We've got a job from a moulder who puts thin curved steel strips into plastic parts. Today someone reaches into the hot mould and sets four strips by hand every cycle. They want a robot to do it, and we're to build the tool for the end of its arm: four grippers that take four strips from a nest and push them home in the four cavities. They'll take four tools a year and want the first one working soon.

A strip is 0.5 mm steel, curved to a 55 mm radius, 22.5 high, 12 g at most. Hold it only by the tongue on its top edge, 9 high and 19 wide. Each strip travels 30 mm at about 300 mm/s, gripped with at least 25 N and pushed with 60 N. It seats 30 mm below a raised pad beside its cavity. From the mould's datum the strips' crowns are at (−285.6, −59.8), (94.4, −59.8), (285.6, 64.8) and (−94.4, 64.8); the first two face 147.5°, the others 327.5°. The mould has a round 20 H7 guide bush at (25.3, −212.5) and a slotted one, 20 × 23 along the line between them, at (−25.3, 228.5). Their faces lie 34 mm below the pads. The robot floats its wrist to dock, but a bad docking can still put 300 N on one bush, up or sideways. The mould runs at 80 °C.

The press is vertical and has room for a tool 400 mm high. The robot takes 20 kg of tool on a 100 mm manual changer rated for 230 N m, with four air lines at 6 bar and 19 contacts at 24 V. For each strip the controller must know: held, gripper open, up, down. Aim for €15,000 in parts and labour. We're a small machine shop, so no money for dies or moulds, and one fitter who has to swap a gripper without realigning it.

The designer's answer:

## What the mould and the robot fix

The cavities set four gripping points, two about 112 to 115 mm from the datum and two about 292 mm. I put the changer's axis on the datum. The bushes are 444 mm apart. The worst loads are:

- 60 N of push at each strip
- 300 N on one docking point, up or sideways
- the moment that this gives at the changer

The tool must dock first and push afterwards, so the grippers have to move while the frame stands on the mould.

## Four strips, four strokes

| Option | Result |
|---|---|
| Robot pushes, grippers fixed to the frame | The frame is already standing on the bushes, so there is no stroke left. Loses. |
| One moving frame for all four | A strip that jams at an outer cavity tips it with 60 N × 0.292 m = 17.5 N m and holds up the other three. Loses. |
| Four electric slides | Sixteen signals and two supply poles use 18 of 19 contacts, which leaves no way through for motors. Loses. |
| Four air slides | One line for down and one for up serve all four. Chosen. |

A 12 mm bore gives 0.6 N/mm² × 113 mm² = 68 N down. A 10 mm bore would give 47 N, and the slide's own weight would leave only 1 N for friction. Upward, the rod side gives 51 N against about 14 N of moving weight (1.4 kg).

All four stations are identical, and their cylinders, grippers and rails are catalogue units. At four tools a year and €15,000 each, designing our own slides would not pay.

## Cylinders above the plate

Each cylinder stands beside the plate's edge, screwed to a block on top of the plate. The riser is 80 mm high, so the changer's flange stands 14 mm above the tops of the 66 mm cylinders. The tool is 346 mm high.

Hanging the blocks underneath would lower everything by 70 mm (a 50 mm block and a 20 mm plate). With the same riser that makes 416 mm, over the limit. A riser cut to the 16 mm that the contact module needs would bring it to 352 mm, but the docking pins would grow from 205 to 275 mm. They would then bend about (275/205)³ = 2.4 times as far.

## Guiding fingers far below the cylinder

With the slide down, the finger tips are 170 mm below the plate's top. The cylinder's guide bushes sit above that face, with centres 17 mm apart. A side push at the tips loads the lower bushes with 196/17 = 11.5 times its force. A size 15 profile rail therefore runs beside the slide, with its carriage centred only 86.5 mm above the tips.

Rail and guide rods would fight each other if both were fixed hard. The carriage block has clearance holes toward both neighbours and is tightened last, after the slide has been run up and down.

At 300 mm/s the slide carries ½ × 1.4 × 0.3² = 0.06 J into its bumper. In the mould, an 8 mm pin in the bracket's leg lands on the raised pad and sets the depth. Two M6 screws clamp it, so it can be adjusted. The docking pins are set about 1 mm short, so that it lands before the cylinder's own end.

## Holding a 9 mm tongue

A 20 mm bore lever gripper closes with 158 N, or 79 N a jaw before friction. The finger pads follow the strip's curve and end 2 mm above its main edge.

Friction alone should not carry the 60 N push. A ledge on the convex finger therefore closes 0.6 mm above the tongue. In the cavity the tongue slips up to it and is pushed positively, so the stop pin is set to let the slide go 0.6 mm deeper. A 4 mm inductive sensor behind the concave pad reports the strip.

## Finding the mould

Each docking pin is a post, an M16 × 1.5 stud with two lock nuts, a sleeve and a hardened tip. It adjusts 10 mm either way. Setting turns the pin, so a flatted tip would end up at any angle. Both tips stay round, and the slotted bush gives 1.5 mm each way. If the mould is 60 K warmer than the tool, 444 × 12·10⁻⁶ × 60 = 0.3 mm of that is used.

With the pin set right out, 300 N at the tip's end acts 145 mm below the post's nut. On the 14.2 mm thread root that gives about 155 N/mm², against 750 yield for 42CrMo4.

## Plate and changer

The plate is 20 mm thick. At a pin arm's middle lightening hole, 120 mm from the pin, 30 mm of width remains. The two 300 N loads together give (300 × 120 + 300 × 225) / 2000 = 52 N/mm², well inside 6061-T6's yield of 240 N/mm².

At the changer's face they give 300 × (0.331 + 0.230) = 168 N m of bending, or 69 N m of twist if the side load acts crosswise.

## Four air lines, nineteen contacts

The air runs through drillings in riser and plate, sealed by O-rings, into a manifold under the hub. Each line splits four ways. Every slide tube starts at its own throttle, so each slide's speed is set separately. The cylinders' 4 mm tubes drop through the lightening holes. All tubes run under the plate, the outer stations' through saddles, and the grippers' have slack for the stroke.

Sixteen sensor leads plug into two passive distributors. Two cables go from there to the contact module.

## Pieces and how they are made

At this volume everything is cut from stock. Pocket corners of 4.5 mm radius or more, and 2.4 mm in the fingers' shallow channels, let ordinary end mills in.

| Piece | Material | Process |
|---|---|---|
| Plate | aluminium 6061-T6 | milled, reamed, anodised |
| Riser | aluminium 6061-T6 | turned, drilled, anodised |
| Top block, side bar, carriage block | aluminium 6061-T6 | milled, tumbled, anodised |
| Adapter plate, manifold | aluminium 6061-T6 | milled, drilled, anodised |
| Bracket | aluminium 6061-T6 | milled from solid, tumbled, anodised |
| Fingers | aluminium 7075-T6 | milled, anodised |
| Pin post, pin sleeve | aluminium 6061-T6 | turned, drilled, anodised |
| Stud | alloy steel 42CrMo4 | turned, zinc-plated |
| Pin tip | steel 16MnCr5 | turned, case-hardened, ground |
| Saddle | acetal | milled, tumbled |

Bought: changer half, contact module and plug, cylinders, grippers, rails and carriages, fittings, throttles, switches, sensors, distributors, screws and dowels.

## Assembly and service

1. Fit riser and changer to the plate, then manifold, distributors and docking pins.
2. Build each station on the bench, slide it over its pad, lower its two dowels into the plate and drive four M6 screws from above.
3. Lay tubes and leads, set the throttles, and lock the pins in a gauge plate.

To change a gripper, the fitter takes out four cylinder screws and four carriage screws. Cylinder and hand draw off to the front, where four adapter screws and then two gripper screws free the gripper. Sleeves and dowels bring it all back to the same place, and the carriage screws are tightened last.

## Check against the brief

| Target | Verdict |
|---|---|
| Four a year, no dies or moulds | Met: cut from stock or bought; delivery times for the first tool still to be asked |
| 20 kg | Met by estimate, 17 kg; weigh the first tool |
| 400 mm high | Met: 346 mm, 356 mm with pins set right out |
| Strip positions | Laid out to the coordinates, but a mould 60 K warmer moves the farthest cavity 380 × 12·10⁻⁶ × 60 = 0.27 mm from the round bush. The moulder must say what the cavities allow; accuracy to be tested |
| Tongue only | Met: fingers end 2 mm above the edge |
| 30 mm stroke | Missed: 30 mm free, but the strip travels only 30 − 1 − 0.6 = 28.4 mm in the mould, where the stop pin lands first and the tongue slips. Before release the cylinders must get the next longer catalogue stroke, 40 mm, and the docking pins be set 1.6 mm further out, to run 30.6 mm before the stop pin lands. Still to be worked out are the longer cylinder's mounting holes and the top block that takes them; a longer side bar and rail, as the carriage now stops 4 mm above the rail's end; the slack in the grippers' tubes and leads for 10 mm more travel; and the room beside the changer, whose flange would stand only 4 mm above cylinders 10 mm taller. The model has none of this |
| 300 mm/s | To be tested, with the landing blow on the slide's joints; set at the throttles |
| 60 N push | Not shown yet: 68 N plus 14 N of weight leaves 22 N for friction, to be measured, but all four press the tool up with 4 × 82 = 328 N against its weight of 167 N. The robot must hold down the other 161 N; the buyer has yet to confirm that it can |
| 25 N grip | Met: 79 N a jaw before friction |
| Seat 30 mm below the pad | Set with the stop pin and the docking pins; to be tested |
| 300 N docking | Met as a single load: stud about 155, plate 52, post 46, tip 38, sleeve 25 N/mm² |
| 80 °C mould | Met at the bushes: heat 0.3, pitch error 0.2 and the arms' spring 0.7 use 1.2 of 1.5 mm; catalogue limits of gripper, sensors and seals to be checked, then sensors and seals to be tested |
| Changer, 230 N m | Met: 168 N m |
| Four air lines, 19 contacts, four signals a strip | Met: 18 contacts used |
| Gripper swap | Sleeves and dowels locate it; repeat accuracy to be tested |
| €15,000 | Not costed; parts and hours to be priced before release. Served by catalogue pneumatics, four identical stations and passive distributors |

These weak spots stay open:

- 300 N at every cycle would tire the stud's thread. The docking must be taught to within about 0.6 mm, which should keep the load under 90 N. The thread's life at that load must be calculated.
- The outer pads sag by an estimated 0.11 mm, which the stop pins must take out of the depth.
- Without air, a raised slide sinks onto its bumper. The line for up needs a piloted check valve, which the model lacks.
- A horizontal press would add about 20 N m at the changer and take away the weight that helps the push, so this tool is for the vertical press only.

design.py (build123d, millimetres) builds the pieces and their assembly, and ends with product, the parts list, where each made piece names the folder of its shop programs. Its other words: bodies: what moves as one, the first standing still; joins: how the copies of a body hold; joints: a tree, each at 0 in the pose drawn; stops: copies that meet at the end of a range; loops: pins that close a linkage; cables: drawn only; order: each copy with the way it comes from, and how far; show: about six seconds of the product at work; stands: false if it is held, hung or bolted down; mounted: what a wall, door or bench holds; yearly: how many are made in a year; spec: the ratings, loads, sizes and flows of such a product; drives: what moves each axis; tools: tool points with their payload. Part 1 of 3:

FILE: design.py
"""Four-station pneumatic insert-loading tool.

Four frames place everything, each with z = 0 on the plate's top face:
  ARMS      x along the long arms
  CHANGER   x toward the contact module
  MANIFOLD  x along the air galleries
  STATIONS  origin in the middle of the cylinder's back face, y into the top block
"""
from math import copysign, cos, radians, sin, sqrt, tan

from build123d import *


UP, DOWN, RIGHT, LEFT, BACK, FRONT = (0, 0, 1), (0, 0, -1), (1, 0, 0), (-1, 0, 0), (0, 1, 0), (0, -1, 0)
FOOT = (Align.CENTER, Align.CENTER, Align.MIN)

# Screws and holes
PITCH = {2.5: 0.45, 3: 0.5, 4: 0.7, 5: 0.8, 6: 1, 8: 1.25, 10: 1.5, 16: 1.5}  # M16 is the fine thread
TAP_DRILL = {2.5: 2.05, 3: 2.5, 4: 3.3, 5: 4.2, 6: 5, 8: 6.8, 10: 8.5, 16: 14.5}
CLEARANCE = {2.5: 2.9, 3: 3.4, 4: 4.5, 6: 6.6, 8: 9}
COUNTERBORE = {2.5: 4.8, 3: 6, 4: 8, 6: 11, 8: 15}
HEAD_D, KEY = {2.5: 4.5, 3: 5.5, 4: 7, 6: 10, 8: 13}, {2.5: 2, 3: 2.5, 4: 3, 6: 5, 8: 6}
LEAD_IN = 0.5
DOWEL, REAM_STOCK, REAM_ROOM = 6, 0.2, 0.9
TIGHT, EASY = -0.02, 0.02  # an m6 dowel is pressed into one piece and slips into the other
SLEEVE_D, SLEEVE_L, SLEEVE_SEAT = 7, 3, 1.6  # centring sleeves, wide enough to pass an M4 screw
AIR_D, SEAL_SEAT_D, SEAL_SEAT_DEPTH = 4, 8, 1.2  # face seals, O-ring 5 x 1.5
PORT, PORT_DEPTH = 5, 6  # M5 x 0.8 air ports for push-in fittings

# Plate
PLATE_TOP, PLATE_T = 225, 20
ARM_ANGLE = -57.5
ARM_W, ARM_END, ARM_SHIFT, ARM_CORNER = 55, 365, 5.5, 50
PIN_ARM_W, PIN_ARM_ANGLE, PIN_ALONG, PIN_ACROSS, PIN_SHIFT = 60, 60, 25.3, 220.5, 8
CROTCH_R, HUB_R, PAD_R = 60, 21, 20
LIGHT_D, LIGHT_PITCH, LIGHT_FIRST, LIGHT_FROM_PIN = 30, 55, 105.5, 65
STATION_PITCH, STATION_OUTER, STATION_ACROSS, STATION_SHIFT = 380, 304, 66, 2.5
RELIEFS, RELIEF_DEPTH, RELIEF_R = [(45.5, 20), (-19, 46)], 9, 6.5  # their far corners: over the adapter plate, and over the rail
BLOCK_THREAD, STUD_RECESS_D, STUD_RECESS_DEPTH = 13, 15, 12
SADDLE_AT, SADDLE_SHIFT, SADDLE_SCREW, SADDLE_THREAD = 188, 9, 12.5, 8
POCKET_DEPTH, POCKET_R = 15, 6.5  # weight relief
PAD_POCKET = [(31, 26), (76, 31), (56, 64), (31, 72)]
DISTRIBUTOR_AT, LEAD_CLIP_AT, TRUNK_CLIP_AT = (128, 5), (202.5, 22), (147.5, -15)  # under a pin arm, from its pin
CLIP_SCREW, CLIP_T, UNDER_THREAD = 9, 1.2, 11

# Riser and changer; their joint is ISO 9409-1-80-6-M8, with four of its six screws
FLANGE_D, FLANGE_T, BOLT_R, CENTRING_D, CENTRING_L, CENTRING_PLAY, FLANGE_DOWEL = 100, 16, 40, 50, 3, 0.04, 8
BOLT_ANGLES, DOWEL_ANGLE, AIR_ANGLES = (60, 120, 240, 300), 270, (80, 100, 140, 160)
RISER_H = 80
RISER_SPIGOT_D, RISER_SPIGOT_L, RISER_PLAY, RISER_THREAD, RISER_DOWEL_DEPTH = 60, 4, 0.15, 16, 10
RISER_BORE, RISER_BORE_TOP = 55, 73
RISER_SEAT_DEPTH, FLANGE_DOWEL_HOLE = RISER_SPIGOT_L + 0.5, RISER_DOWEL_DEPTH + 1
RISER_FLAT, RISER_FLAT_DEPTH, AIR_R, RISER_SCREW_SINK = 40, 20, 36, 9
RISER_LIGHT_D, RISER_LIGHT_R, RISER_LIGHT_DEPTH, RISER_LIGHT_ANGLES = 16, 39, 56, (0, 30, 185, 215, 330)
SPIGOT_D, SPIGOT_H, SPIGOT_BORE, BOLT_SEAT_D, BOLT_SEAT_Z = 50, 25, 30, 19, 14
FEED_R, FLANGE_SINK, RIM_PORT_D = 43, 9.5, 9.7
MODULE_X, MODULE_L, MODULE_W, MODULE_H, MODULE_SCREW, FIELD_X, PLUG_DROP = 40.5, 37.5, 40, 29, 16, 14, 13
PLUG_X, PLUG_L = 100.5, 72.5
GLAND_HOLES = (3, -3)

# Top block and side bar
BLOCK_W, BLOCK_D, BLOCK_H, BLOCK_EDGE, BLOCK_SINK = 60, 47, 50, 1, 9.5
BLOCK_SCREWS = [(x, y) for y in (9.5, 39.5) for x in (-22, 22)]
BLOCK_DOWELS, BLOCK_DOWEL_CLEAR = [(0, 5.5), (0, 39.5)], 6.5
BLOCK_DOWEL_L, BLOCK_DOWEL_DEPTH, PUNCH_D, PUNCH_L = 14, 8, 4, 6  # pressed into the block, up to a neck that a punch passes
BAR_W, BAR_D, BAR_BOTTOM, BAR_STEP, BAR_STEP_Z, BAR_CHAMFER = 30, 50, -118, 5, 2, 5
BAR_SCREW_Z, BAR_SINK, BAR_THREAD = (8, 30), 18, 15
BAR_DOWEL_Z, BAR_DOWEL_DEPTH = (19, 42), 9
BAR_INNER, BAR_OUTER = -BLOCK_W / 2, -BLOCK_W / 2 - BAR_W
M4_THREAD, RAIL_THREAD = 10, 11
BLOCK_POCKET, BLOCK_POCKET_DEPTH = (-7, 26, 16, 33), 44  # weight relief
BAR_POCKET, BAR_POCKET_DEPTH = (3.5, 21.5, -112, -3), 22  # weight relief
HEAD_POCKETS, HEAD_POCKET_DEPTH, HEAD_POCKET_R = [(4.5, 15.5, 6, 46), (34.5, 45.5, 6, 46)], 24, 4.5  # weight relief

# Guided cylinder, 12 bore x 30 stroke
CYL_W, CYL_D, CYL_H, CYL_BORE, STROKE = 60, 28, 66, 12, 30
CYL_Y, CYL_ROD, GUIDE_ROD, GUIDE_X, CYL_SINK = -CYL_D / 2, 6, 10, 20.5, 11
ROD_FLATS, ROD_FLATS_L = 5, 3.5
CYL_SCREWS = [(x, z) for z in (21, 41) for x in (-10, 10)]
CYL_PORT_Y, CYL_PORT_Z, CYL_PLUG_X = -23.5, (11.3, 56.3), 13
GROOVE_X, GROOVE_W, GROOVE_DEPTH = 4, 5.4, 5
YOKE_W, YOKE_D, YOKE_T, YOKE_TOP = 58, 26, 10, -3 - STROKE
YOKE_SCREWS = [(x, CYL_Y + y) for y in (-10, 10) for x in (-10, 10)]
YOKE_SLEEVES = [(x, CYL_Y) for x in (-10.5, 10.5)]  # on the yoke's centre line, between the rods' screws
BUSHING_Z, BUSHING_L, BUMPER_T, HALF_L, MAGNET_T = 2, 7, 2, 5, 2
PISTON_Z = BUSHING_Z + BUSHING_L + BUMPER_T
PISTON_TOP = PISTON_Z + 2 * HALF_L + MAGNET_T
BUSH_D, BUSH_L, BUSH_Z, WIPER_T = 12, 12, (3, 20), 3
ELBOW_OUT, ELBOW_LEG, ELBOW_TILT, RING_L = 25.7, 25.5, (4, -5), 4
SWITCH_L, SWITCH_Z, SWITCH_SCREW, SWITCH_SCREW_Z = 24, (5, 35), 2.5, 5  # each switch senses the magnet within 1.5 mm of its middle

# Linear guide, size 15, low series (HIWIN EGH15 class): rail holes at 60 pitch, carriage holes 26 x 26
RAIL_W, RAIL_H, RAIL_Y, RAIL_TOP, RAIL_SCREW_Z, RAIL_SINK = 15, 12.5, 33, -21, (-40, -100), 5.3
RAIL_X = BAR_INNER - BAR_STEP
DATUM_Y, DATUM_W, DATUM_H = RAIL_Y - RAIL_W / 2, 3.5, 3  # the side bar's shoulder for the rail's reference edge
CARRIAGE_W, CARRIAGE_H, CARRIAGE_L, CARRIAGE_STEEL, CARRIAGE_SEAM, CARRIAGE_HOLES = 34, 24, 61, 39.6, 0.6, 26

# Adapter, bracket and carriage block
SLIDE_W, SLIDE_FRONT, SLIDE_BACK, SLIDE_EDGE = 60, -44, 14, 2
ADAPTER_T, ADAPTER_SINK = 10, 5
ADAPTER_TOP = YOKE_TOP - YOKE_T
ADAPTER_SCREWS = [(x, y) for y in (-38.5, 8.5) for x in (-25, 25)]
ADAPTER_DOWELS, ADAPTER_DOWEL_DEPTH = [(15.5, -38.5), (-15.5, 8.5)], 7
BRACKET_TOP = ADAPTER_TOP - ADAPTER_T
SHELF_T, LEG_T, LEG_TIP, HEEL_Z = 20, 19, -157.5, -125
WINDOW_Y, WINDOW_W, WINDOW_Z, SLIT_Y = -15, 41, (-112.5, -97.5), (-23.5, -13.5)
STOP_X, STOP_Y, STOP_D, STOP_L, STOP_END, STOP_DEPTH = -23, -28.5, 8, 28, -164, 24  # a pin in the front prong lands on the mould and sets the push's depth
STOP_Z, STOP_SCREW_L, STOP_THREAD = (-141, -153), 16, 14  # two screws clamp it
STOP_BACKING = 3  # behind its chamfered mouth the slit is narrower by this, for the wall that the screws press the pin against
GRIPPER_SINK, LINK_THREAD, SWITCH_WAY_W, SWITCH_WAY_DEPTH = 8, 11.5, 6, 4.5
LINK_W, LINK_D, LINK_SINK, LINK_SIDE_SINK = 40, 42, 6.5, 25
LINK_X = RAIL_X + CARRIAGE_H
LINK_POCKET, LINK_POCKET_DEPTH = (-7, 26, -90.5, -76.5), 37  # weight relief, and room for the gripper's rear elbow
LINK_SCREWS = [(-1.5, -62), (15.5, -62)]
CARRIAGE_Z = BRACKET_TOP - CARRIAGE_L / 2
CARRIAGE_SCREWS = [(RAIL_Y + j * CARRIAGE_HOLES / 2, CARRIAGE_Z + k * CARRIAGE_HOLES / 2) for k in (1, -1) for j in (-1, 1)]

# Lever gripper, 20 bore; z = 0 on its mounting face
GRIP_X, GRIP_Y, GRIP_Z = 15.5, -14.5, BRACKET_TOP - SHELF_T
GRIP_W, GRIP_D, GRIP_H, GRIP_BORE, HEAD_L, HEAD_H = 27.6, 42, 52, 20, 50, 10
GRIP_SCREWS = [(-8.5, -15.5), (8.5, 15.5)]
GRIP_PORT_X, GRIP_PORT_Z = 7, -10  # an M5 port in each narrow face: the front one opens the jaws
JAW_W, JAW_TOP, JAW_BASE, JAW_TIP, JAW_IN, JAW_OUT, JAW_STROKE = 10, -56, -64, -84.5, 7.5, 21, 5
JAW_SCREW_Z, SIDE_GROOVE_Y, SIDE_GROOVE_DEPTH = (-70.5, -79.5), 7.5, 3
JAW_BAND, JAW_BAND_DEPTH = (13, 16), 0.3
GRIP_SWITCH_L, GRIP_SWITCH_H, FINGER_SCREW, FINGER_SCREW_L, JAW_SINK = 18, 8, 2.5, 12, 6.5
STEM_D, LEVER_T, KNOB_D, PIVOT_D, PIVOT_Y, PIVOT_Z, LEVER_SWING = 8, 4, 4, 3, 12, -49, 15
GRIP_PISTON_Z, GRIP_PISTON_L, GRIP_PLUG_Z, GRIP_PLUG_L = -25, 12, -41, 9
LEVER_REACH = JAW_STROKE / 2 / tan(radians(LEVER_SWING))
STEM_KNOB = (PIVOT_Y - LEVER_REACH, PIVOT_Z + JAW_STROKE / 2)
JAW_KNOB = (PIVOT_Y - JAW_STROKE / 2, PIVOT_Z - LEVER_REACH)
SHELF_SCREWS = [(GRIP_X + x, GRIP_Y + y) for x, y in GRIP_SCREWS]
GRIP_MAGNET_Z, GRIP_MAGNET_T = GRIP_PISTON_Z + 8, 3

# Fingers and insert, in the gripper's frame
FINGER_W, FINGER_OUT, FINGER_TOP, FINGER_TIP, FINGER_CHAMFER, FINGER_PLAY = 24, 8.5, JAW_BASE, -97, 4.5, 0.04
PAD_BITE, CONVEX_RELIEF, CONCAVE_RELIEF = 0.02, -1.5, 2.5
INSERT_R, INSERT_T, INSERT_X, INSERT_Y, INSERT_ARC = 55, 0.5, -2.5, 1, 29
INSERT_BOTTOM, INSERT_H, INSERT_LAND, INSERT_BEND_R, INSERT_LIP = -121.5, 22.5, 1, 0.5, 4
INSERT_NOTCHES, NOTCH_DEPTH, STUB_ARC, STUB_L, STUB_OUT = [(-25, -13.5), (-4, 7.5), (16.5, 27)], 2.5, 4, 0.8, 1.5
INSERT_EARS, INSERT_EYE, INSERT_EYE_D = [(-29, -22, 4), (26.5, 29, 2.5)], (-26, 1.5), 1.6
INSERT_TONGUE = (-8, 12, 9)  # the fingers end above the strip's edge, and close on a tongue a little shorter than their pads
LEDGE_PLAY, LEDGE_LEAD, LEDGE_H, LEDGE_Y, LEDGE_GAP = 0.6, 0.7, 3, 2, 0.5
LEDGE_Z = INSERT_BOTTOM + INSERT_H + INSERT_TONGUE[2] + LEDGE_PLAY
SENSOR_D, SENSOR_L, SENSOR_PLAY, SENSOR_Y, SENSOR_Z, SENSOR_FREE_D = 4, 6, 0.04, 1.4, -93.5, 7  # the insert sensor lies 0.2 behind the concave pad

# Docking pin; z = 0 at the plate's top face
POST_FLANGE_D, POST_FLANGE_T, PIN_D, POST_L, POST_BOLT_R, POST_DOWEL_R, POST_THREAD = 55, 9, 25, 62, 20, 18, 14
STUD, NUT_AF, NUT_T, STUD_FREE, PIN_SETTING = 16, 24, 8, 20, 10
STUD_IN_POST, STUD_IN_SLEEVE = 28, 22
PILOT_D, POST_PILOT_L, SLEEVE_PILOT_L, LAND_L, STUD_PLAY, STUD_CHAMFER = 14, 35, 22, 6, 0.02, 1
PIN_SLEEVE_L, PIN_CHAMFER, TIP_D, TIP_L, TIP_LEAD, TIP_NOSE_D = 80, 1.5, 20, 27, 4, 18
TIP_PILOT_D, TIP_PILOT_L, TIP_THREAD, TIP_THREAD_L, TIP_RELIEF, TIP_PLAY, UNDERCUT_R = 14, 10, 10, 18, 3, 0.03, 0.5
POST_END = -PLATE_T - POST_L
PIN_SLEEVE_TOP = POST_END - 2 * NUT_T - STUD_FREE
STUD_L = STUD_IN_POST + 2 * NUT_T + STUD_FREE + STUD_IN_SLEEVE
POST_DEPTH, SLEEVE_DEPTH, SLEEVE_PILOT_DEPTH = STUD_IN_POST + PIN_SETTING + 2.5, STUD_IN_SLEEVE + 2.5, STUD_IN_SLEEVE + SLEEVE_PILOT_L + 1
# Both tips are round, 20 g6, since setting a pin turns it. On the mould, pin 1 enters a round H7 bush and pin 2 a slotted one, 20 H7 x 23,
# that lies along the line between the pins: its 1.5 each way takes their pitch error (0.2), heat (0.3) and the arms' spring on landing (0.7)
TIP_GROUND_D = TIP_D - 0.015
TIP_SEAT_DEPTH, TIP_TAP_DEPTH = TIP_PILOT_L + 1, TIP_PILOT_L + TIP_THREAD_L + 3
TIP_SPANNER, TIP_SPANNER_D, TIP_SPANNER_DEPTH = [(-4.5, 0), (4.5, 0)], 3.2, 4  # holes for a pin spanner

# Manifold, sensor distributors and saddles
MANIFOLD_ENDS, MANIFOLD_W, MANIFOLD_T, MANIFOLD_EDGE, MANIFOLD_SINK, MANIFOLD_THREAD = (-40, 30), 58, 14, 1.5, 7, 15
MANIFOLD_TURN, MANIFOLD_SCREWS, GALLERY_Z, INLET_D = 300, [(-22, 0), (22, 0)], -MANIFOLD_T / 2, 3
HUB_SLEEVE_D, HUB_SLEEVE_L, HUB_SLEEVE_SEAT = 9, 4, 2.1
OUTLET_SETBACK, OUTLET_THREAD, OUTLET_TURN = (10, 29), 5.5, 28
FITTING_D, FITTING_L, TUBE_D, TUBE_IN, LEAD_D, CABLE_D = 8, 14, 4, 12, 2.5, 5.5
BANJO_H, BANJO_Z, BANJO_L, THROTTLE_H = 9.5, 4.5, 15, 21
DISTRIBUTOR_L, DISTRIBUTOR_W, DISTRIBUTOR_H, DISTRIBUTOR_SINK, GLAND_L = 90, 30, 16, 5, 5
SOCKET, SOCKET_DEPTH, SOCKET_PITCH, SOCKET_ROW = 8, 5, 14, 8  # M8 x 1, IEC 61076-2-104
JACK_H, JACK_Z, JACK_L, JACK_TURN = 15, 11, 18, 45
SADDLE_L, SADDLE_W, SADDLE_H, SADDLE_GAP, SADDLE_GAP_H, SADDLE_SINK = 34, 10, 12, 16, 9.2, 6


def polar(r, angle, about=(0, 0)):
    return (about[0] + r * cos(radians(angle)), about[1] + r * sin(radians(angle)))


def turned(point, angle, about=(0, 0)):
    c, s = cos(radians(angle)), sin(radians(angle))
    return (about[0] + c * point[0] - s * point[1], about[1] + s * point[0] + c * point[1])


def crossing(a, a_angle, b, b_angle):
    """Where two lines meet, each given by a point and a direction."""
    across = (b[0] - a[0]) * sin(radians(b_angle)) - (b[1] - a[1]) * cos(radians(b_angle))
    return polar(across / sin(radians(b_angle - a_angle)), a_angle, a)


# Places on the plate, in the frame of the long arms
STATION_SEATS = [((way * along, STATION_SHIFT - way * STATION_ACROSS), -ARM_ANGLE + (0 if way > 0 else 180))
                 for way in (1, -1) for along in (-STATION_OUTER, STATION_PITCH - STATION_OUTER)]
PIN_SEATS = [((way * PIN_ALONG, PIN_SHIFT - way * PIN_ACROSS), 180 - PIN_ARM_ANGLE + (0 if way > 0 else 180)) for way in (1, -1)]
LIGHT_HOLES = ([(way * (LIGHT_FIRST + k * LIGHT_PITCH), ARM_SHIFT) for way in (-1, 1) for k in range(4)]
               + [polar(LIGHT_FROM_PIN + k * LIGHT_PITCH, inward, at) for at, inward in PIN_SEATS for k in range(3)])
POST_SCREWS = [polar(POST_BOLT_R, a) for a in (0, 90, 180, 270)]
POST_DOWELS = [polar(POST_DOWEL_R, a) for a in (135, 315)]
FLANGE_SCREWS = [polar(BOLT_R, a) for a in BOLT_ANGLES]
FLANGE_DOWELS = [polar(BOLT_R, DOWEL_ANGLE)]
AIR_WAYS = [polar(AIR_R, a) for a in AIR_ANGLES]
RISER_LIGHTS = [polar(RISER_LIGHT_R, a) for a in RISER_LIGHT_ANGLES]
INLETS = [turned(p, -MANIFOLD_TURN) for p in AIR_WAYS]
SADDLE_SEATS = [(way * SADDLE_AT, ARM_SHIFT + SADDLE_SHIFT) for way in (-1, 1)]
SADDLE_SCREWS = [(0, -SADDLE_SCREW), (0, SADDLE_SCREW)]
DISTRIBUTOR_SCREWS = [(-LIGHT_PITCH / 2, 0), (LIGHT_PITCH / 2, 0)]
SOCKETS = [((1.5 - k) * SOCKET_PITCH, side * SOCKET_ROW) for side in (1, -1) for k in range(4)]
DISTRIBUTOR_SEATS = [(turned(DISTRIBUTOR_AT, inward, at), inward) for at, inward in PIN_SEATS]
CLIP_SEATS = [(turned(spot, inward, at), inward) for spot, (at, inward) in zip((LEAD_CLIP_AT, LEAD_CLIP_AT, TRUNK_CLIP_AT), (*PIN_SEATS, PIN_SEATS[1]))]
DISTRIBUTOR_THREADS = [turned(p, angle, at) for at, angle in DISTRIBUTOR_SEATS for p in DISTRIBUTOR_SCREWS]
CLIP_THREADS = [turned((0, -CLIP_SCREW), angle, at) for at, angle in CLIP_SEATS]

ARMS = Location((0, 0, PLATE_TOP), ARM_ANGLE)
CHANGER = ARMS * Rot(0, 0, 90)
MANIFOLD = CHANGER * Rot(0, 0, MANIFOLD_TURN)
STATIONS = [ARMS * Location((*at, 0), angle) for at, angle in STATION_SEATS]
GRIPPERS = [station * Pos(GRIP_X, GRIP_Y, GRIP_Z) for station in STATIONS]
PINS = [ARMS * Pos(*at) for at, _ in PIN_SEATS]
PIN_ARM = ARMS * Location((*PIN_SEATS[1][0], -PLATE_T), PIN_SEATS[1][1])
SADDLES = [ARMS * Pos(*at, -PLATE_T) for at in SADDLE_SEATS]
DISTRIBUTORS, CLIPS = ([ARMS * Location((*at, -PLATE_T), angle) for at, angle in seats] for seats in (DISTRIBUTOR_SEATS, CLIP_SEATS))


def at_stations(points):
    return [turned(p, angle, at) for at, angle in STATION_SEATS for p in points]


def at_pins(points):
    return [turned(p, 0, at) for at, _ in PIN_SEATS for p in points]


def at_saddles(points):
    return [turned(p, 0, at) for at in SADDLE_SEATS for p in points]


def at_hub(points, turn=0):
    return [turned(p, 90 + turn) for p in points]


def on_z(points, z):
    return [(x, y, z) for x, y in points]


def on_y(points, y):
    return [(x, y, z) for x, z in points]


def on_x(points, x):
    return [(x, y, z) for y, z in points]


def diagonal(points):
    """The two of four screws that carry centring sleeves."""
    return [points[0], points[3]]


def facing(points, way):
    """A place at each point, with its z along way."""
    return [Plane(origin=p, z_dir=way).location for p in points]


def pilot_depth(size, depth):
    return depth + 3 * PITCH[size]


def drill(points, way, d, depth, lead_in=0):
    with Locations(*facing(points, way)):
        Cylinder(d / 2, depth, align=FOOT, mode=Mode.SUBTRACT)
        if lead_in:
            Cone(d / 2 + lead_in, d / 2, lead_in, align=FOOT, mode=Mode.SUBTRACT)


def tap(points, way, size, depth, pilot=None):
    drill(points, way, size, depth)
    drill(points, way, TAP_DRILL[size], pilot or pilot_depth(size, depth))


def ream(points, way, d, fit, depth):
    drill(points, way, d + fit, depth, LEAD_IN)
    drill(points, way, d - REAM_STOCK, depth + REAM_ROOM)


def counterbore(points, way, size, sink, through):
    drill(points, way, COUNTERBORE[size], sink)
    drill(points, way, CLEARANCE[size], through)


def passage(start, end, d):
    way = Vector(end) - Vector(start)
    drill([start], way, d, way.length)


def brick(x0, x1, y0, y1, z0, z1, mode=Mode.ADD):
    with Locations(((x0 + x1) / 2, (y0 + y1) / 2, (z0 + z1) / 2)):
        Box(abs(x1 - x0), abs(y1 - y0), abs(z1 - z0), mode=mode)


def path(corners):
    """A closed run of (start, end, radius) through corners (x, y) or (x, y, radius); the radius is 0 on a line and negative on a right turn."""
    arcs = []
    for before, corner, after in zip(corners[-1:] + corners[:-1], corners, corners[1:] + corners[:1]):
        at, radius = Vector(corner[:2]), sum(corner[2:])
        into, out = (at - Vector(before[:2])).normalized(), (Vector(after[:2]) - at).normalized()
        reach = radius * tan(radians(into.get_angle(out)) / 2) if radius else 0
        arcs.append((at - into * reach, at + out * reach, copysign(radius, into.cross(out).Z)))
    runs = [run for arc, following in zip(arcs, arcs[1:] + arcs[:1]) for run in (arc, (arc[1], following[0], 0))]
    return [((a.X, a.Y), (b.X, b.Y), radius) for a, b, radius in runs if (b - a).length > 1e-6]


def outline(corners, plane=Plane.XY):
    with BuildSketch() as sketch:
        with BuildLine():
            for start, end, radius in path(corners):
                RadiusArc(start, end, -radius) if radius else Line(start, end)
        make_face()
    return plane * sketch.sketch


def prism(corners, plane, length, mode=Mode.ADD):
    extrude(outline(corners, plane), length, dir=plane.z_dir, mode=mode)


def lathe(profile, mode=Mode.ADD):
    """Revolves corners (radius, z) about z."""
    revolve(outline(profile, Plane.XZ), Axis.Z, mode=mode)


def hexagon(across_flats, z0, z1, mode=Mode.ADD, turn=0):
    prism([polar(across_flats / sqrt(3), turn + 60 * k) for k in range(6)], Plane.XY.offset(z0), z1 - z0, mode)


def chamfered(x0, x1, y0, y1, c):
    return [(x0 + c, y0), (x1 - c, y0), (x1, y0 + c), (x1, y1 - c), (x1 - c, y1), (x0 + c, y1), (x0, y1 - c), (x0, y0 + c)]


def rounded(x0, x1, y0, y1, r):
    return [(x0, y0, r), (x1, y0, r), (x1, y1, r), (x0, y1, r)]


# ---------------------------------------------------------------- frame

def plate_corners():
    """The plate's outline, counter-clockwise: for each half an outer pad, a pin arm and an inner pad."""
    corners = []
    for half, way in enumerate((1, -1)):
        edge = (0, ARM_SHIFT - way * ARM_W / 2)
        (outer, angle), (inner, _) = STATION_SEATS[2 * half:2 * half + 2]
        pin, inward = PIN_SEATS[half]
        first, second = (polar(PIN_ARM_W / 2, inward + side, pin) for side in (90, -90))
        outer_heel, inner_heel = (turned((BAR_INNER, 0), angle, at) for at in (outer, inner))
        corners += [
            (-way * ARM_END, ARM_SHIFT + way * ARM_W / 2, ARM_CORNER),
            crossing(outer_heel, angle + 90, (-way * ARM_END, 0), 90), outer_heel,
            (*crossing(outer, angle, edge, 0), PAD_R),
            (*crossing(first, inward, edge, 0), CROTCH_R),
            (*polar(-PIN_ARM_W / 2, inward, first), PIN_ARM_W / 2), (*polar(-PIN_ARM_W / 2, inward, second), PIN_ARM_W / 2),
            (*crossing(second, inward, inner_heel, angle + 90), HUB_R), inner_heel,
            (*crossing(inner, angle, edge, 0), PAD_R)]
    return corners


def plate_reliefs():
    """Two pockets under each pad: the adapter plate rises into one, and the rail into the other when the station is lifted off its dowels"""
    return [[(*turned(c[:2], angle, at), c[2]) for c in rounded(BAR_INNER - 10, x, -20, y, RELIEF_R)] for at, angle in STATION_SEATS for x, y in RELIEFS]


def plate_pockets():
    """Weight relief under the outer pads"""
    return [[(*turned(c, angle, at), POCKET_R) for c in PAD_POCKET] for at, angle in STATION_SEATS[::2]]


def make_plate():
    with BuildPart() as plate:
        prism(plate_corners(), Plane.XY.offset(-PLATE_T), PLATE_T)
        drill(on_z(LIGHT_HOLES, 0), DOWN, LIGHT_D, PLATE_T)
        # Station pads
        for corners in plate_reliefs():
            prism(corners, Plane.XY.offset(-PLATE_T), RELIEF_DEPTH, Mode.SUBTRACT)
        tap(on_z(at_stations(BLOCK_SCREWS), 0), DOWN, 6, BLOCK_THREAD)
        drill(on_z(at_stations(BLOCK_DOWELS), 0), DOWN, DOWEL + EASY, PLATE_T, LEAD_IN)
        for corners in plate_pockets():
            prism(corners, Plane.XY.offset(-PLATE_T), POCKET_DEPTH, Mode.SUBTRACT)
        # Pin posts
        tap(on_z(at_pins(POST_SCREWS), -PLATE_T), UP, 6, POST_THREAD, PLATE_T)
        drill(on_z(at_pins(POST_DOWELS), -PLATE_T), UP, DOWEL + TIGHT, PLATE_T, LEAD_IN)
        drill(on_z(at_pins([(0, 0)]), -PLATE_T), UP, STUD_RECESS_D, STUD_RECESS_DEPTH)
        # Riser's seat and the four air ways
        drill([(0, 0, 0)], DOWN, RISER_SPIGOT_D, RISER_SEAT_DEPTH, LEAD_IN)
        drill([(0, 0, 0)], DOWN, LIGHT_D, PLATE_T)
        drill(on_z(at_hub(FLANGE_DOWELS), 0), DOWN, FLANGE_DOWEL + TIGHT, PLATE_T, LEAD_IN)
        counterbore(on_z(at_hub(FLANGE_SCREWS), -PLATE_T), UP, 8, RISER_SCREW_SINK, PLATE_T)
        drill(on_z(at_hub(AIR_WAYS), 0), DOWN, AIR_D, PLATE_T)
        drill(on_z(at_hub(AIR_WAYS), 0), DOWN, SEAL_SEAT_D, SEAL_SEAT_DEPTH)
        # Seats and threads for manifold, distributors, clips and saddles
        tap(on_z(at_hub(MANIFOLD_SCREWS, MANIFOLD_TURN), -PLATE_T), UP, 6, MANIFOLD_THREAD, PLATE_T)
        drill(on_z(at_hub(MANIFOLD_SCREWS, MANIFOLD_TURN), -PLATE_T), UP, HUB_SLEEVE_D, HUB_SLEEVE_SEAT)
        tap(on_z(DISTRIBUTOR_THREADS + CLIP_THREADS, -PLATE_T), UP, 4, UNDER_THREAD)
        tap(on_z(at_saddles(SADDLE_SCREWS), -PLATE_T), UP, 3, SADDLE_THREAD)
    return plate.part


def riser_profile():
    bore, spigot, c = CENTRING_D / 2, (RISER_SPIGOT_D - RISER_PLAY) / 2, LEAD_IN
    return [(RISER_BORE / 2, -RISER_SPIGOT_L), (spigot - c, -RISER_SPIGOT_L), (spigot, c - RISER_SPIGOT_L), (spigot, 0),
            (FLANGE_D / 2, 0), (FLANGE_D / 2, RISER_H), (bore + c, RISER_H), (bore, RISER_H - c), (bore, RISER_BORE_TOP), (RISER_BORE / 2, RISER_BORE_TOP)]


def make_riser():
    with BuildPart() as riser:
        lathe(riser_profile())
        for z, way, fit in ((RISER_H, DOWN, TIGHT), (0, UP, EASY)):
            tap(on_z(FLANGE_SCREWS, z), way, 8, RISER_THREAD)
            ream(on_z(FLANGE_DOWELS, z), way, FLANGE_DOWEL, fit, FLANGE_DOWEL_HOLE)
        # Air ways, lightening holes and the flat behind the contact module
        drill(on_z(AIR_WAYS, 0), UP, AIR_D, RISER_H)
        drill(on_z(AIR_WAYS, RISER_H), DOWN, SEAL_SEAT_D, SEAL_SEAT_DEPTH)
        drill(on_z(RISER_LIGHTS, 0), UP, RISER_LIGHT_D, RISER_LIGHT_DEPTH)
        brick(RISER_FLAT, FLANGE_D, -FLANGE_D, FLANGE_D, RISER_H - RISER_FLAT_DEPTH, RISER_H, Mode.SUBTRACT)
    return riser.part


def make_changer():
    """Tool half of a manual changer; z = 0 on the riser."""
    top, r = FLANGE_T + SPIGOT_H, FLANGE_D / 2
    with BuildPart() as half:
        pilot = (CENTRING_D - CENTRING_PLAY) / 2
        lathe([(SPIGOT_BORE / 2, -CENTRING_L), (pilot - LEAD_IN, -CENTRING_L), (pilot, LEAD_IN - CENTRING_L), (pilot, 0), (r, 0), (r, FLANGE_T),
               (SPIGOT_D / 2, FLANGE_T), (SPIGOT_D / 2, top - 1), (SPIGOT_D / 2 - 1, top), (SPIGOT_BORE / 2, top)])
        # Seat and entry slot for the robot half's cross bolt
        drill([(-r, 0, FLANGE_T + BOLT_SEAT_Z)], RIGHT, BOLT_SEAT_D, FLANGE_D)
        brick(-r, r, -BOLT_SEAT_D / 2, 2, FLANGE_T + BOLT_SEAT_Z, top, Mode.SUBTRACT)
        drill(on_z(FLANGE_SCREWS, FLANGE_T), DOWN, 14.5, FLANGE_SINK)
        drill(on_z(FLANGE_SCREWS, FLANGE_T), DOWN, CLEARANCE[8], FLANGE_T)
        drill(on_z(FLANGE_DOWELS, FLANGE_T), DOWN, FLANGE_DOWEL + EASY, FLANGE_T)
        drill([(*polar(BOLT_R, 205), FLANGE_T)], DOWN, 7, 10)
        # Four air passages, each with a G1/8 port in the rim
        for angle in AIR_ANGLES:
            feed, rim, inward = (*polar(FEED_R, angle), FLANGE_T), (*polar(r, angle), FLANGE_T / 2), (*polar(-1, angle), 0)
            drill([feed], DOWN, 8.5, 0.8)
            drill([feed], DOWN, AIR_D + 0.5, FLANGE_T / 2, 2)
            drill([rim], inward, 14, 0.8)
            drill([rim], inward, RIM_PORT_D, 5)
            drill([rim], inward, AIR_D + 1, r - AIR_R + AIR_D)
        drill(on_z(AIR_WAYS, 0), UP, AIR_D, FLANGE_T / 2)
        # Recess for the name plate
        prism(rounded(-10, 10, 5.5, 11.5, 3), Plane.XZ.offset(r - 1.5), 2, Mode.SUBTRACT)
        # Seat of the contact module
        brick(MODULE_X, r, -MODULE_W / 2, MODULE_W / 2, 0, FLANGE_T, Mode.SUBTRACT)
        drill([(MODULE_X, way * MODULE_SCREW, FLANGE_T / 2) for way in (-1, 1)], LEFT, 3, 8)
    return half.part


def make_rim_plug():
    with BuildPart() as plug:
        Cylinder(RIM_PORT_D / 2, 3, align=FOOT)
        hexagon(5, 1, 3, Mode.SUBTRACT)
    return plug.part


def make_contact_module():
    """19-pole module; origin on its seat, level with the changer's face."""
    w = MODULE_W / 2
    with BuildPart() as module:
        brick(0, MODULE_L, -w, w, -MODULE_H, 0)
        prism(rounded(2, MODULE_L - 2, 1 - w, w - 1, 2), Plane.XY.offset(-MODULE_H - 3), 3)
        drill([(FIELD_X, 0, 0)], DOWN, 23.5, 3)
        drill([(FIELD_X - 2, 0, 0)], FRONT, 3, w)
        drill([(FIELD_X, -w, -6)], BACK, 3, 4)
        counterbore([(MODULE_L, way * MODULE_SCREW, -FLANGE_T / 2) for way in (-1, 1)], LEFT, 3, 8, MODULE_L)
    return module.part


def make_contact_field():
    with BuildPart() as field:
        Cylinder(8, 0.3, align=FOOT)
        with Locations((0, 0), *[polar(3.4, 60 * k) for k in range(6)], *[polar(6.6, 15 + 30 * k) for k in range(12)]):
            Cylinder(0.75, 2.8, align=FOOT)
    return field.part


def make_receptacle():
    """Flange receptacle, z along its axis; the barrel reaches into the plug"""
    with BuildPart() as socket:
        prism(rounded(-12.5, 12.5, -12.5, 12.5, 2), Plane.XY, 2)
        with GridLocations(19, 19, 2, 2):
            Cylinder(2.3, 5, align=FOOT)
        lathe([(0, 0), (10, 0), (10, 14.5), (9, 14.5), (9, 31), (0, 31)])
    return socket.part


def make_plug():
    """19-pole plug, whose gland seals two cables; z = 0 at its mouth."""
    with BuildPart() as plug:
        lathe([(11.5, 0), (13.5, 0), (14, 0.5), (14, 8.5), (13.3, 9), (14.5, 10), (14.5, 11.5), (13.5, 12), (13.5, 13), (14.5, 13.5), (14.5, 15),
               (13.5, 15.5), (13.5, 19.5), (12.6, 20), (12.6, 25), (13, 25.5), (13, 36), (12.7, 36.3), (13, 36.6), (13, 46.5), (11.5, 47),
               (11.5, 58), (10.5, 58.5), (10.5, 59.5), (11.5, 60), (11.5, 69), (10, 71.5), (7, PLUG_L), (0, PLUG_L),
               (0, 8.5), (9, 8.5), (9, 4), (11.5, 4)])
        hexagon(25, 48.5, 53, turn=15)
        hexagon(23.5, 62.5, 67.5, turn=30)
        drill([(0, y, PLUG_L) for y in GLAND_HOLES], DOWN, CABLE_D, 6)
    return plug.part


# ---------------------------------------------------------------- station, made pieces

BAR_SCREWS = [(BAR_D / 2, z) for z in BAR_SCREW_Z]
BAR_DOWELS = [(BAR_D / 2, z) for z in BAR_DOWEL_Z]
RAIL_SCREWS = [(RAIL_Y, z) for z in RAIL_SCREW_Z]
STOPS = [(STOP_X, z) for z in STOP_Z]
BLOCK_CORNERS = chamfered(-BLOCK_W / 2, BLOCK_W / 2, 0, BLOCK_D, BLOCK_EDGE)
SLIDE_CORNERS = chamfered(-SLIDE_W / 2, SLIDE_W / 2, SLIDE_FRONT, SLIDE_BACK, SLIDE_EDGE)
LINK_CORNERS = chamfered(LINK_X, LINK_X + LINK_W, SLIDE_BACK, SLIDE_BACK + LINK_D, SLIDE_EDGE)
BAR_CORNERS = [(BAR_CHAMFER, BAR_BOTTOM), (BAR_D - BAR_CHAMFER, BAR_BOTTOM), (BAR_D, BAR_BOTTOM + BAR_CHAMFER),
               (BAR_D, BLOCK_H), (0, BLOCK_H), (0, BAR_BOTTOM + BAR_CHAMFER)]
LEG_CORNERS = [(SLIDE_FRONT, LEG_TIP), (SLIT_Y[0], LEG_TIP), (SLIDE_BACK, HEEL_Z), (SLIDE_BACK, BRACKET_TOP), (SLIDE_FRONT, BRACKET_TOP)]
WINDOW_CORNERS = rounded(WINDOW_Y - WINDOW_W / 2, WINDOW_Y + WINDOW_W / 2, WINDOW_Z[0] - WINDOW_W / 2, WINDOW_Z[1] + WINDOW_W / 2, WINDOW_W / 2)
LEG_IN = LEG_T - SLIDE_W / 2
BACKING_Y = SLIT_Y[0] + STOP_BACKING
SLIT_CORNERS = [(-SLIDE_W / 2, SLIT_Y[0]), (STOP_BACKING - SLIDE_W / 2, BACKING_Y), (LEG_IN, BACKING_Y), (LEG_IN, SLIT_Y[1]), (-SLIDE_W / 2, SLIT_Y[1])]
SWITCH_WAY_Y = [GRIP_Y - SIDE_GROOVE_Y + way * SWITCH_WAY_W / 2 for way in (-1, 1)]
BAR_FIELDS = [[(edge, BAR_STEP_Z), (flank, BAR_STEP_Z, POCKET_R), (flank, BAR_BOTTOM - 10), (edge, BAR_BOTTOM - 10)]
              for edge, flank in ((-10, DATUM_Y - DATUM_W), (BAR_D + 10, DATUM_Y))]


def make_top_block():
    with BuildPart() as block:
        prism(BLOCK_CORNERS, Plane.XY, BLOCK_H)
        counterbore(on_z(BLOCK_SCREWS, BLOCK_H), DOWN, 6, BLOCK_SINK, BLOCK_H)
        drill(on_z(BLOCK_DOWELS, BLOCK_H), DOWN, BLOCK_DOWEL_CLEAR, BLOCK_H - BLOCK_DOWEL_DEPTH - PUNCH_L)
        drill(on_z(BLOCK_DOWELS, 0), UP, PUNCH_D, BLOCK_H)
        ream(on_z(BLOCK_DOWELS, 0), UP, DOWEL, TIGHT, BLOCK_DOWEL_DEPTH)
        prism(rounded(*BLOCK_POCKET, POCKET_R), Plane.XY, BLOCK_POCKET_DEPTH, Mode.SUBTRACT)
        # Cylinder's face
        tap(on_y(CYL_SCREWS, 0), BACK, 4, M4_THREAD)
        drill(on_y(diagonal(CYL_SCREWS), 0), BACK, SLEEVE_D, SLEEVE_SEAT)
        # Side bar's face
        tap(on_x(BAR_SCREWS, BAR_INNER), RIGHT, 8, BAR_THREAD)
        ream(on_x(BAR_DOWELS, BAR_INNER), RIGHT, DOWEL, TIGHT, BAR_DOWEL_DEPTH)
    return block.part


def make_side_bar():
    with BuildPart() as bar:
        prism(BAR_CORNERS, Plane.YZ.offset(BAR_OUTER), BAR_W)
        # The step leaves a rib, cut with the dowel holes in one set-up; the rail is pressed against it as its screws are tightened
        brick(RAIL_X + DATUM_H, BAR_INNER, 0, BAR_D, BAR_BOTTOM, BAR_STEP_Z, Mode.SUBTRACT)
        for corners in BAR_FIELDS:
            prism(corners, Plane.YZ.offset(RAIL_X), DATUM_H, Mode.SUBTRACT)
        counterbore(on_x(BAR_SCREWS, BAR_OUTER), RIGHT, 8, BAR_SINK, BAR_W)
        ream(on_x(BAR_DOWELS, BAR_INNER), LEFT, DOWEL, EASY, BAR_DOWEL_DEPTH)
        tap(on_x(RAIL_SCREWS, RAIL_X), LEFT, 4, RAIL_THREAD)
        prism(rounded(*BAR_POCKET, POCKET_R), Plane.YZ.offset(RAIL_X), -BAR_POCKET_DEPTH, Mode.SUBTRACT)
        for pocket in HEAD_POCKETS:
            prism(rounded(*pocket, HEAD_POCKET_R), Plane.YZ.offset(BAR_INNER), -HEAD_POCKET_DEPTH, Mode.SUBTRACT)
    return bar.part


def make_adapter_plate():
    with BuildPart() as adapter:
        prism(SLIDE_CORNERS, Plane.XY.offset(BRACKET_TOP), ADAPTER_T)
        counterbore(on_z(ADAPTER_SCREWS, ADAPTER_TOP), DOWN, 4, ADAPTER_SINK, ADAPTER_T)
        drill(on_z(ADAPTER_DOWELS, BRACKET_TOP), UP, DOWEL + EASY, ADAPTER_T, LEAD_IN)
        counterbore(on_z(YOKE_SCREWS, BRACKET_TOP), UP, 4, ADAPTER_SINK, ADAPTER_T)
        drill(on_z(YOKE_SLEEVES, ADAPTER_TOP), DOWN, SLEEVE_D, SLEEVE_SEAT)
    return adapter.part


def make_bracket():
    c, run_out = SLIDE_EDGE, GRIP_Z - SLIDE_EDGE
    with BuildPart() as bracket:
        prism(LEG_CORNERS, Plane.YZ.offset(-SLIDE_W / 2), SLIDE_W)
        prism(SLIDE_CORNERS, Plane.XY.offset(LEG_TIP), BRACKET_TOP - LEG_TIP, Mode.INTERSECT)
        brick(LEG_IN, SLIDE_W, SLIDE_FRONT, SLIDE_BACK, LEG_TIP, GRIP_Z, Mode.SUBTRACT)
        prism(WINDOW_CORNERS, Plane.YZ.offset(-SLIDE_W / 2), LEG_T, Mode.SUBTRACT)
        prism(SLIT_CORNERS, Plane.XY.offset(LEG_TIP), WINDOW_Z[0] - LEG_TIP, Mode.SUBTRACT)
        # The leg's inner chamfer runs out under the shelf
        prism([(LEG_IN - c, SLIDE_FRONT), (LEG_IN, SLIDE_FRONT), (LEG_IN, SLIDE_FRONT + c)], Plane.XY.offset(LEG_TIP), run_out - LEG_TIP, Mode.SUBTRACT)
        with Locations(*facing([(LEG_IN, SLIDE_FRONT, run_out)], BACK)):
            Cone(c, 0, c, align=FOOT, mode=Mode.SUBTRACT)
        ream([(STOP_X, STOP_Y, LEG_TIP)], UP, STOP_D, EASY, STOP_DEPTH)
        tap(on_y(STOPS, SLIDE_FRONT), BACK, 6, STOP_THREAD)
        tap(on_z(ADAPTER_SCREWS, BRACKET_TOP), DOWN, 4, M4_THREAD)
        ream(on_z(ADAPTER_DOWELS, BRACKET_TOP), DOWN, DOWEL, TIGHT, ADAPTER_DOWEL_DEPTH)
        tap(on_y(LINK_SCREWS, SLIDE_BACK), FRONT, 6, LINK_THREAD)
        # Gripper's seat; its switch slides up into a notch in the shelf's end and comes out there
        counterbore(on_z(SHELF_SCREWS, BRACKET_TOP), DOWN, 4, GRIPPER_SINK, SHELF_T)
        drill(on_z(SHELF_SCREWS, GRIP_Z), UP, SLEEVE_D, SLEEVE_SEAT)
        brick(SLIDE_W / 2 - SWITCH_WAY_DEPTH, SLIDE_W / 2, *SWITCH_WAY_Y, GRIP_Z, BRACKET_TOP, Mode.SUBTRACT)
    return bracket.part


def make_carriage_block():
    """Floats in x on the bracket and in y on the carriage until its screws are tightened, so it forces nothing on the cylinder's guide rods."""
    with BuildPart() as block:
        prism(LINK_CORNERS, Plane.XY.offset(BRACKET_TOP - CARRIAGE_L), CARRIAGE_L)
        counterbore(on_y(LINK_SCREWS, SLIDE_BACK + LINK_D), FRONT, 6, LINK_SINK, LINK_D)
        counterbore(on_x(CARRIAGE_SCREWS, LINK_X + LINK_W), LEFT, 4, LINK_SIDE_SINK, LINK_W)
        prism(rounded(*LINK_POCKET, POCKET_R), Plane.XZ.offset(-SLIDE_BACK), -LINK_POCKET_DEPTH, Mode.SUBTRACT)
    return block.part


INSERT_AXIS = (INSERT_X, INSERT_Y - INSERT_R)
JAW_HOLES = [(0, z) for z in JAW_SCREW_Z]
CHANNEL_X, CHANNEL_END, CHANNEL_R = (JAW_W + FINGER_PLAY) / 2, JAW_TIP - 2.5, 2.4
CHANNEL = [(-CHANNEL_X, FINGER_TOP), (-CHANNEL_X, CHANNEL_END, CHANNEL_R), (CHANNEL_X, CHANNEL_END, CHANNEL_R), (CHANNEL_X, FINGER_TOP)]
CHANNEL_MOUTH = [(-CHANNEL_X - LEAD_IN, FINGER_TOP), (-CHANNEL_X, FINGER_TOP - LEAD_IN), (CHANNEL_X, FINGER_TOP - LEAD_IN), (CHANNEL_X + LEAD_IN, FINGER_TOP)]
SENSOR_FREE = (0, INSERT_Y - INSERT_T / 2)

def finger(side, relief, pad_top):
    """What both fingers share: inside (side -1) or outside (side 1) the insert's curve, with a pad that follows that curve."""
    w, out = FINGER_W / 2, side * FINGER_OUT
    brick(-w, w, out, -out, FINGER_TIP, pad_top)
    with Locations((*INSERT_AXIS, FINGER_TIP)):
        Cylinder(INSERT_R + side * (INSERT_T / 2 - PAD_BITE), pad_top - FINGER_TIP, align=FOOT, mode=Mode.SUBTRACT if side > 0 else Mode.INTERSECT)
    brick(-w, w, out, relief, pad_top, FINGER_TOP)
    prism([(out, FINGER_TIP), (out - side * FINGER_CHAMFER, FINGER_TIP), (out, FINGER_TIP + FINGER_CHAMFER)], Plane.YZ.offset(-w), FINGER_W, Mode.SUBTRACT)
    # It slides up its jaw in a channel and butts on the jaw's shoulder; two screws from outside hold it
    for corners in (CHANNEL, CHANNEL_MOUTH):
        prism(corners, Plane.XZ.offset(-max(out, side * JAW_IN)), FINGER_OUT - JAW_IN, Mode.SUBTRACT)
    drill(on_y(JAW_HOLES, out), (0, -side, 0), FINGER_SCREW, FINGER_OUT - side * relief)


def make_convex_finger():
    with BuildPart() as part:
        finger(-1, CONVEX_RELIEF, LEDGE_Z)
        # The ledge closes clear over the tongue, and its ramp presses a high one down; in the mould the tongue slips up to it and is pushed home
        prism([(CONVEX_RELIEF, LEDGE_Z), (LEDGE_Y - LEDGE_LEAD, LEDGE_Z), (LEDGE_Y, LEDGE_Z + LEDGE_LEAD), (LEDGE_Y, LEDGE_Z + LEDGE_H), (CONVEX_RELIEF, LEDGE_Z + LEDGE_H)],
              Plane.YZ.offset(-FINGER_W / 2), FINGER_W)
        # A flute across the pad keeps this finger out of the insert sensor's field when the jaws close empty
        drill([(*SENSOR_FREE, FINGER_TIP)], UP, SENSOR_FREE_D, LEDGE_Z - FINGER_TIP)
    return part.part


def make_concave_finger():
    with BuildPart() as part:
        finger(1, CONCAVE_RELIEF, LEDGE_Z - LEDGE_GAP)
        # Seat of the insert sensor
        drill([(0, FINGER_OUT, SENSOR_Z)], FRONT, SENSOR_D + SENSOR_PLAY, FINGER_OUT)
    return part.part


STUBS = [((a + b - STUB_ARC) / 2, (a + b + STUB_ARC) / 2) for a, b in INSERT_NOTCHES]


def insert_edges():
    """The insert's lower and upper edge as bands (from angle, to angle, bottom, top), left to right."""
    tabs = [*INSERT_EARS, INSERT_TONGUE]
    cuts = sorted({-INSERT_ARC, INSERT_ARC, *[a for band in (*INSERT_NOTCHES, *STUBS, *tabs) for a in band[:2]]})
    bands = []
    for a, b in zip(cuts, cuts[1:]):
        within = lambda band: band[0] < (a + b) / 2 < band[1]
        bottom = NOTCH_DEPTH * any(map(within, INSERT_NOTCHES)) - STUB_L * any(map(within, STUBS))
        bands.append((a, b, bottom, INSERT_H + sum(tab[2] for tab in tabs if within(tab))))
    return bands


def make_insert():
    """The workpiece; origin on the axis of its curve, at its lower edge."""
    inner, outer = INSERT_R - INSERT_T / 2, INSERT_R + INSERT_T / 2
    with BuildPart() as strip:
        for a, b, bottom, top in insert_edges():
            section = outline([(inner, bottom), (outer, bottom), (outer, top), (inner, top)], Plane.XZ.rotated((0, 0, 90 - b)))
            revolve(section, Axis.Z, b - a)
        # The stub in each notch is bent outward
        for a, b in STUBS:
            foot = NOTCH_DEPTH - STUB_L
            section = outline([(inner, foot), (outer + STUB_OUT, foot), (outer + STUB_OUT, foot + INSERT_T), (inner, foot + INSERT_T)], Plane.XZ.rotated((0, 0, 90 - b)))
            revolve(section, Axis.Z, b - a)
        # Both ends are bent in to a lip
        for way, (_, _, ear) in zip((-1, 1), INSERT_EARS):
            normal, along = 90 - way * INSERT_ARC, -way * INSERT_ARC + (0 if way > 0 else 180)
            root = polar(inner, normal)
            land = polar(INSERT_LAND, along, root)
            centre = polar(-INSERT_BEND_R, normal, land)
            prism([root, land, polar(INSERT_T, normal, land), polar(outer, normal)], Plane.XY, INSERT_H + ear)
            section = Plane(origin=(*centre, 0), x_dir=(*polar(1, normal), 0), z_dir=(*polar(1, normal - 90), 0))
            bend = [(INSERT_BEND_R, 0), (INSERT_BEND_R + INSERT_T, 0), (INSERT_BEND_R + INSERT_T, INSERT_H + ear), (INSERT_BEND_R, INSERT_H + ear)]
            revolve(outline(bend, section), Axis((*centre, 0), (0, 0, -way)), 90 - INSERT_ARC)
            brick(centre[0] + way * INSERT_BEND_R, centre[0] + way * (INSERT_BEND_R + INSERT_T), centre[1], centre[1] - INSERT_LIP, 0, INSERT_H + ear)
        eye = 90 - INSERT_EYE[0]
        drill([(*polar(inner - 1, eye), INSERT_H + INSERT_EYE[1])], (*polar(1, eye), 0), INSERT_EYE_D, 3)
    return strip.part


# ---------------------------------------------------------------- guided cylinder (bought)

GUIDES = [(-GUIDE_X, CYL_Y), (GUIDE_X, CYL_Y)]
CYL_AXIS = [(0, CYL_Y)]


def make_cylinder_body():
    w, bore_end = CYL_W / 2, PISTON_TOP + BUMPER_T + STROKE
    with BuildPart() as body:
        prism(chamfered(-w, w, -CYL_D, 0, 0.8), Plane.XY, CYL_H)
        # Two switch grooves in front, a shallow one behind
        for x in (-GROOVE_X, GROOVE_X):
            brick(x - GROOVE_W / 2, x + GROOVE_W / 2, -CYL_D, 1 - CYL_D, 0, CYL_H, Mode.SUBTRACT)
            brick(x - GROOVE_W / 2 - 0.6, x + GROOVE_W / 2 + 0.6, 1 - CYL_D, GROOVE_DEPTH - CYL_D, 0, CYL_H, Mode.SUBTRACT)
        brick(-3.75, 3.75, -1, 0, 0, CYL_H, Mode.SUBTRACT)
        # Bore with its circlip groove, and the guide bores
        drill(on_z(CYL_AXIS, 0), UP, CYL_BORE, bore_end)
        drill(on_z(CYL_AXIS, 0), UP, 8.4, bore_end + 4)
        drill(on_z(CYL_AXIS, 0), UP, CYL_BORE + 2, BUSHING_Z + BUSHING_L)
        drill(on_z(CYL_AXIS, BUSHING_Z - 1), UP, CYL_BORE + 3, 1)
        drill(on_z(GUIDES, 0), UP, GUIDE_ROD + 0.4, CYL_H)
        drill(on_z(GUIDES, 0), UP, BUSH_D, BUSH_Z[1] + BUSH_L)
        # Side ports, front ports and their drillings to both ends of the bore
        for z, end in zip(CYL_PORT_Z, (PISTON_Z - 1.2, bore_end + 2)):
            drill([(w, CYL_PORT_Y, z)], LEFT, PORT, PORT_DEPTH)
            drill([(w, CYL_PORT_Y, z)], LEFT, 2.5, w - CYL_PLUG_X)
            drill([(CYL_PLUG_X, -CYL_D, z)], BACK, PORT, 3)
            drill([(CYL_PLUG_X, -CYL_D, z)], BACK, 3.5, 6.5)
            passage((CYL_PLUG_X, CYL_PORT_Y + 0.5, z), (0, CYL_Y, end), 1.5)
        # Mounting holes on four faces
        drill(on_y(CYL_SCREWS, -CYL_D), BACK, 7.6, CYL_SINK)
        drill(on_y(CYL_SCREWS, -CYL_D), BACK, CLEARANCE[4], CYL_D)
        drill(on_y(diagonal(CYL_SCREWS), 0), FRONT, SLEEVE_D, SLEEVE_SEAT)
        drill([(-w, CYL_Y + y, z) for y in (-10, 10) for _, z in diagonal(CYL_SCREWS)], RIGHT, TAP_DRILL[4], 6)
        drill([(-w, CYL_Y, z) for _, z in diagonal(CYL_SCREWS)], RIGHT, 5, 1.2)
        drill(on_z([(-25.5, CYL_Y - 10), (-25.5, CYL_Y + 10), (25.5, CYL_Y + 10)], CYL_H), DOWN, TAP_DRILL[4], 7)
        drill(on_z([(-10.5, CYL_Y), (10.5, CYL_Y)], CYL_H), DOWN, 5, 1.2)
        drill(on_z([(-10.5, CYL_Y), (10.5, CYL_Y)], CYL_H), DOWN, TAP_DRILL[4], 6)
    return body.part


def make_yoke():
    with BuildPart() as yoke:
        prism(chamfered(-YOKE_W / 2, YOKE_W / 2, CYL_Y - YOKE_D / 2, CYL_Y + YOKE_D / 2, 0.8), Plane.XY.offset(ADAPTER_TOP), YOKE_T)
        drill(on_z(YOKE_SCREWS, ADAPTER_TOP), UP, 4, YOKE_T)
        drill(on_z(YOKE_SLEEVES, ADAPTER_TOP), UP, SLEEVE_D, SLEEVE_SEAT)
        counterbore(on_z(GUIDES + CYL_AXIS, ADAPTER_TOP), UP, 4, 5, YOKE_T)
        drill([(x, CYL_Y - YOKE_D / 2, YOKE_TOP - YOKE_T / 2) for x, _ in GUIDES], BACK, 4, 6, 0.3)
    return yoke.part


def make_piston_rod():
    with BuildPart() as rod:
        lathe([(0, YOKE_TOP + 8), (2, YOKE_TOP + 8), (2, YOKE_TOP), (CYL_ROD / 2, YOKE_TOP), (CYL_ROD / 2, PISTON_Z), (2, PISTON_Z), (2, PISTON_TOP + 4), (0, PISTON_TOP + 4)])
        # Spanner flats
        for way in (-1, 1):
            brick(way * ROD_FLATS / 2, way * CYL_ROD, -CYL_ROD, CYL_ROD, YOKE_TOP, YOKE_TOP + ROD_FLATS_L, Mode.SUBTRACT)
    return rod.part


def make_guide_rod():
    with BuildPart() as rod:
        r = GUIDE_ROD / 2
        lathe([(0, 8), (2, 8), (2, 0), (r, 0), (r, CYL_H - LEAD_IN), (r - LEAD_IN, CYL_H), (0, CYL_H)])
    return rod.part


def make_piston_half():
    """z = 0 on the face that bears on the magnet."""
    r = CYL_BORE / 2 - 0.1
    with BuildPart() as half:
        lathe([(2, 0.2 - MAGNET_T / 2), (3.5, 0.2 - MAGNET_T / 2), (3.5, 0), (r, 0), (r, 1.5), (4.75, 1.5), (4.75, 3.5), (r, 3.5), (r, HALF_L), (2, HALF_L)])
    return half.part


def make_rod_bushing():
    r, bore = CYL_BORE / 2 + 1, CYL_ROD / 2 + 0.02
    with BuildPart() as bushing:
        lathe([(bore, 0), (r, 0), (r, 4), (r - 0.8, 4), (r - 0.8, 5.4), (r, 5.4), (r, BUSHING_L), (bore, BUSHING_L),
               (bore, 3), (4.25, 3), (4.25, 1), (bore, 1)])
    return bushing.part


def make_circlip():
    with BuildPart() as clip:
        lathe([(5.8, 0), (7.5, 0), (7.5, 1), (5.8, 1)])
        brick(-1.5, 1.5, 0, 8, 0, 1, Mode.SUBTRACT)
    return clip.part


def make_ring(inner, outer, height):
    with BuildPart() as ring:
        Cylinder(outer / 2, height, align=FOOT)
        Cylinder(inner / 2, height, align=FOOT, mode=Mode.SUBTRACT)
    return ring.part


def make_o_ring(bore, cord):
    with BuildPart() as ring:
        Torus((bore + cord) / 2, cord / 2)
    return ring.part


def make_port_plug():
    with BuildPart() as plug:
        Cylinder(PORT / 2, 2.7, align=FOOT)
        hexagon(2.5, 1, 2.7, Mode.SUBTRACT)
    return plug.part


def make_elbow_stud():
    """z = 0 on the port's face."""
    with BuildPart() as stud:
        lathe([(0, -4), (PORT / 2, -4), (PORT / 2, 0), (4, 0), (4, 2.5), (0, 2.5)])
        hexagon(12, 2.5, 7)
        Cylinder(3.5, 14, align=FOOT)
        drill([(0, 0, -4)], UP, 2.5, 18)
    return stud.part
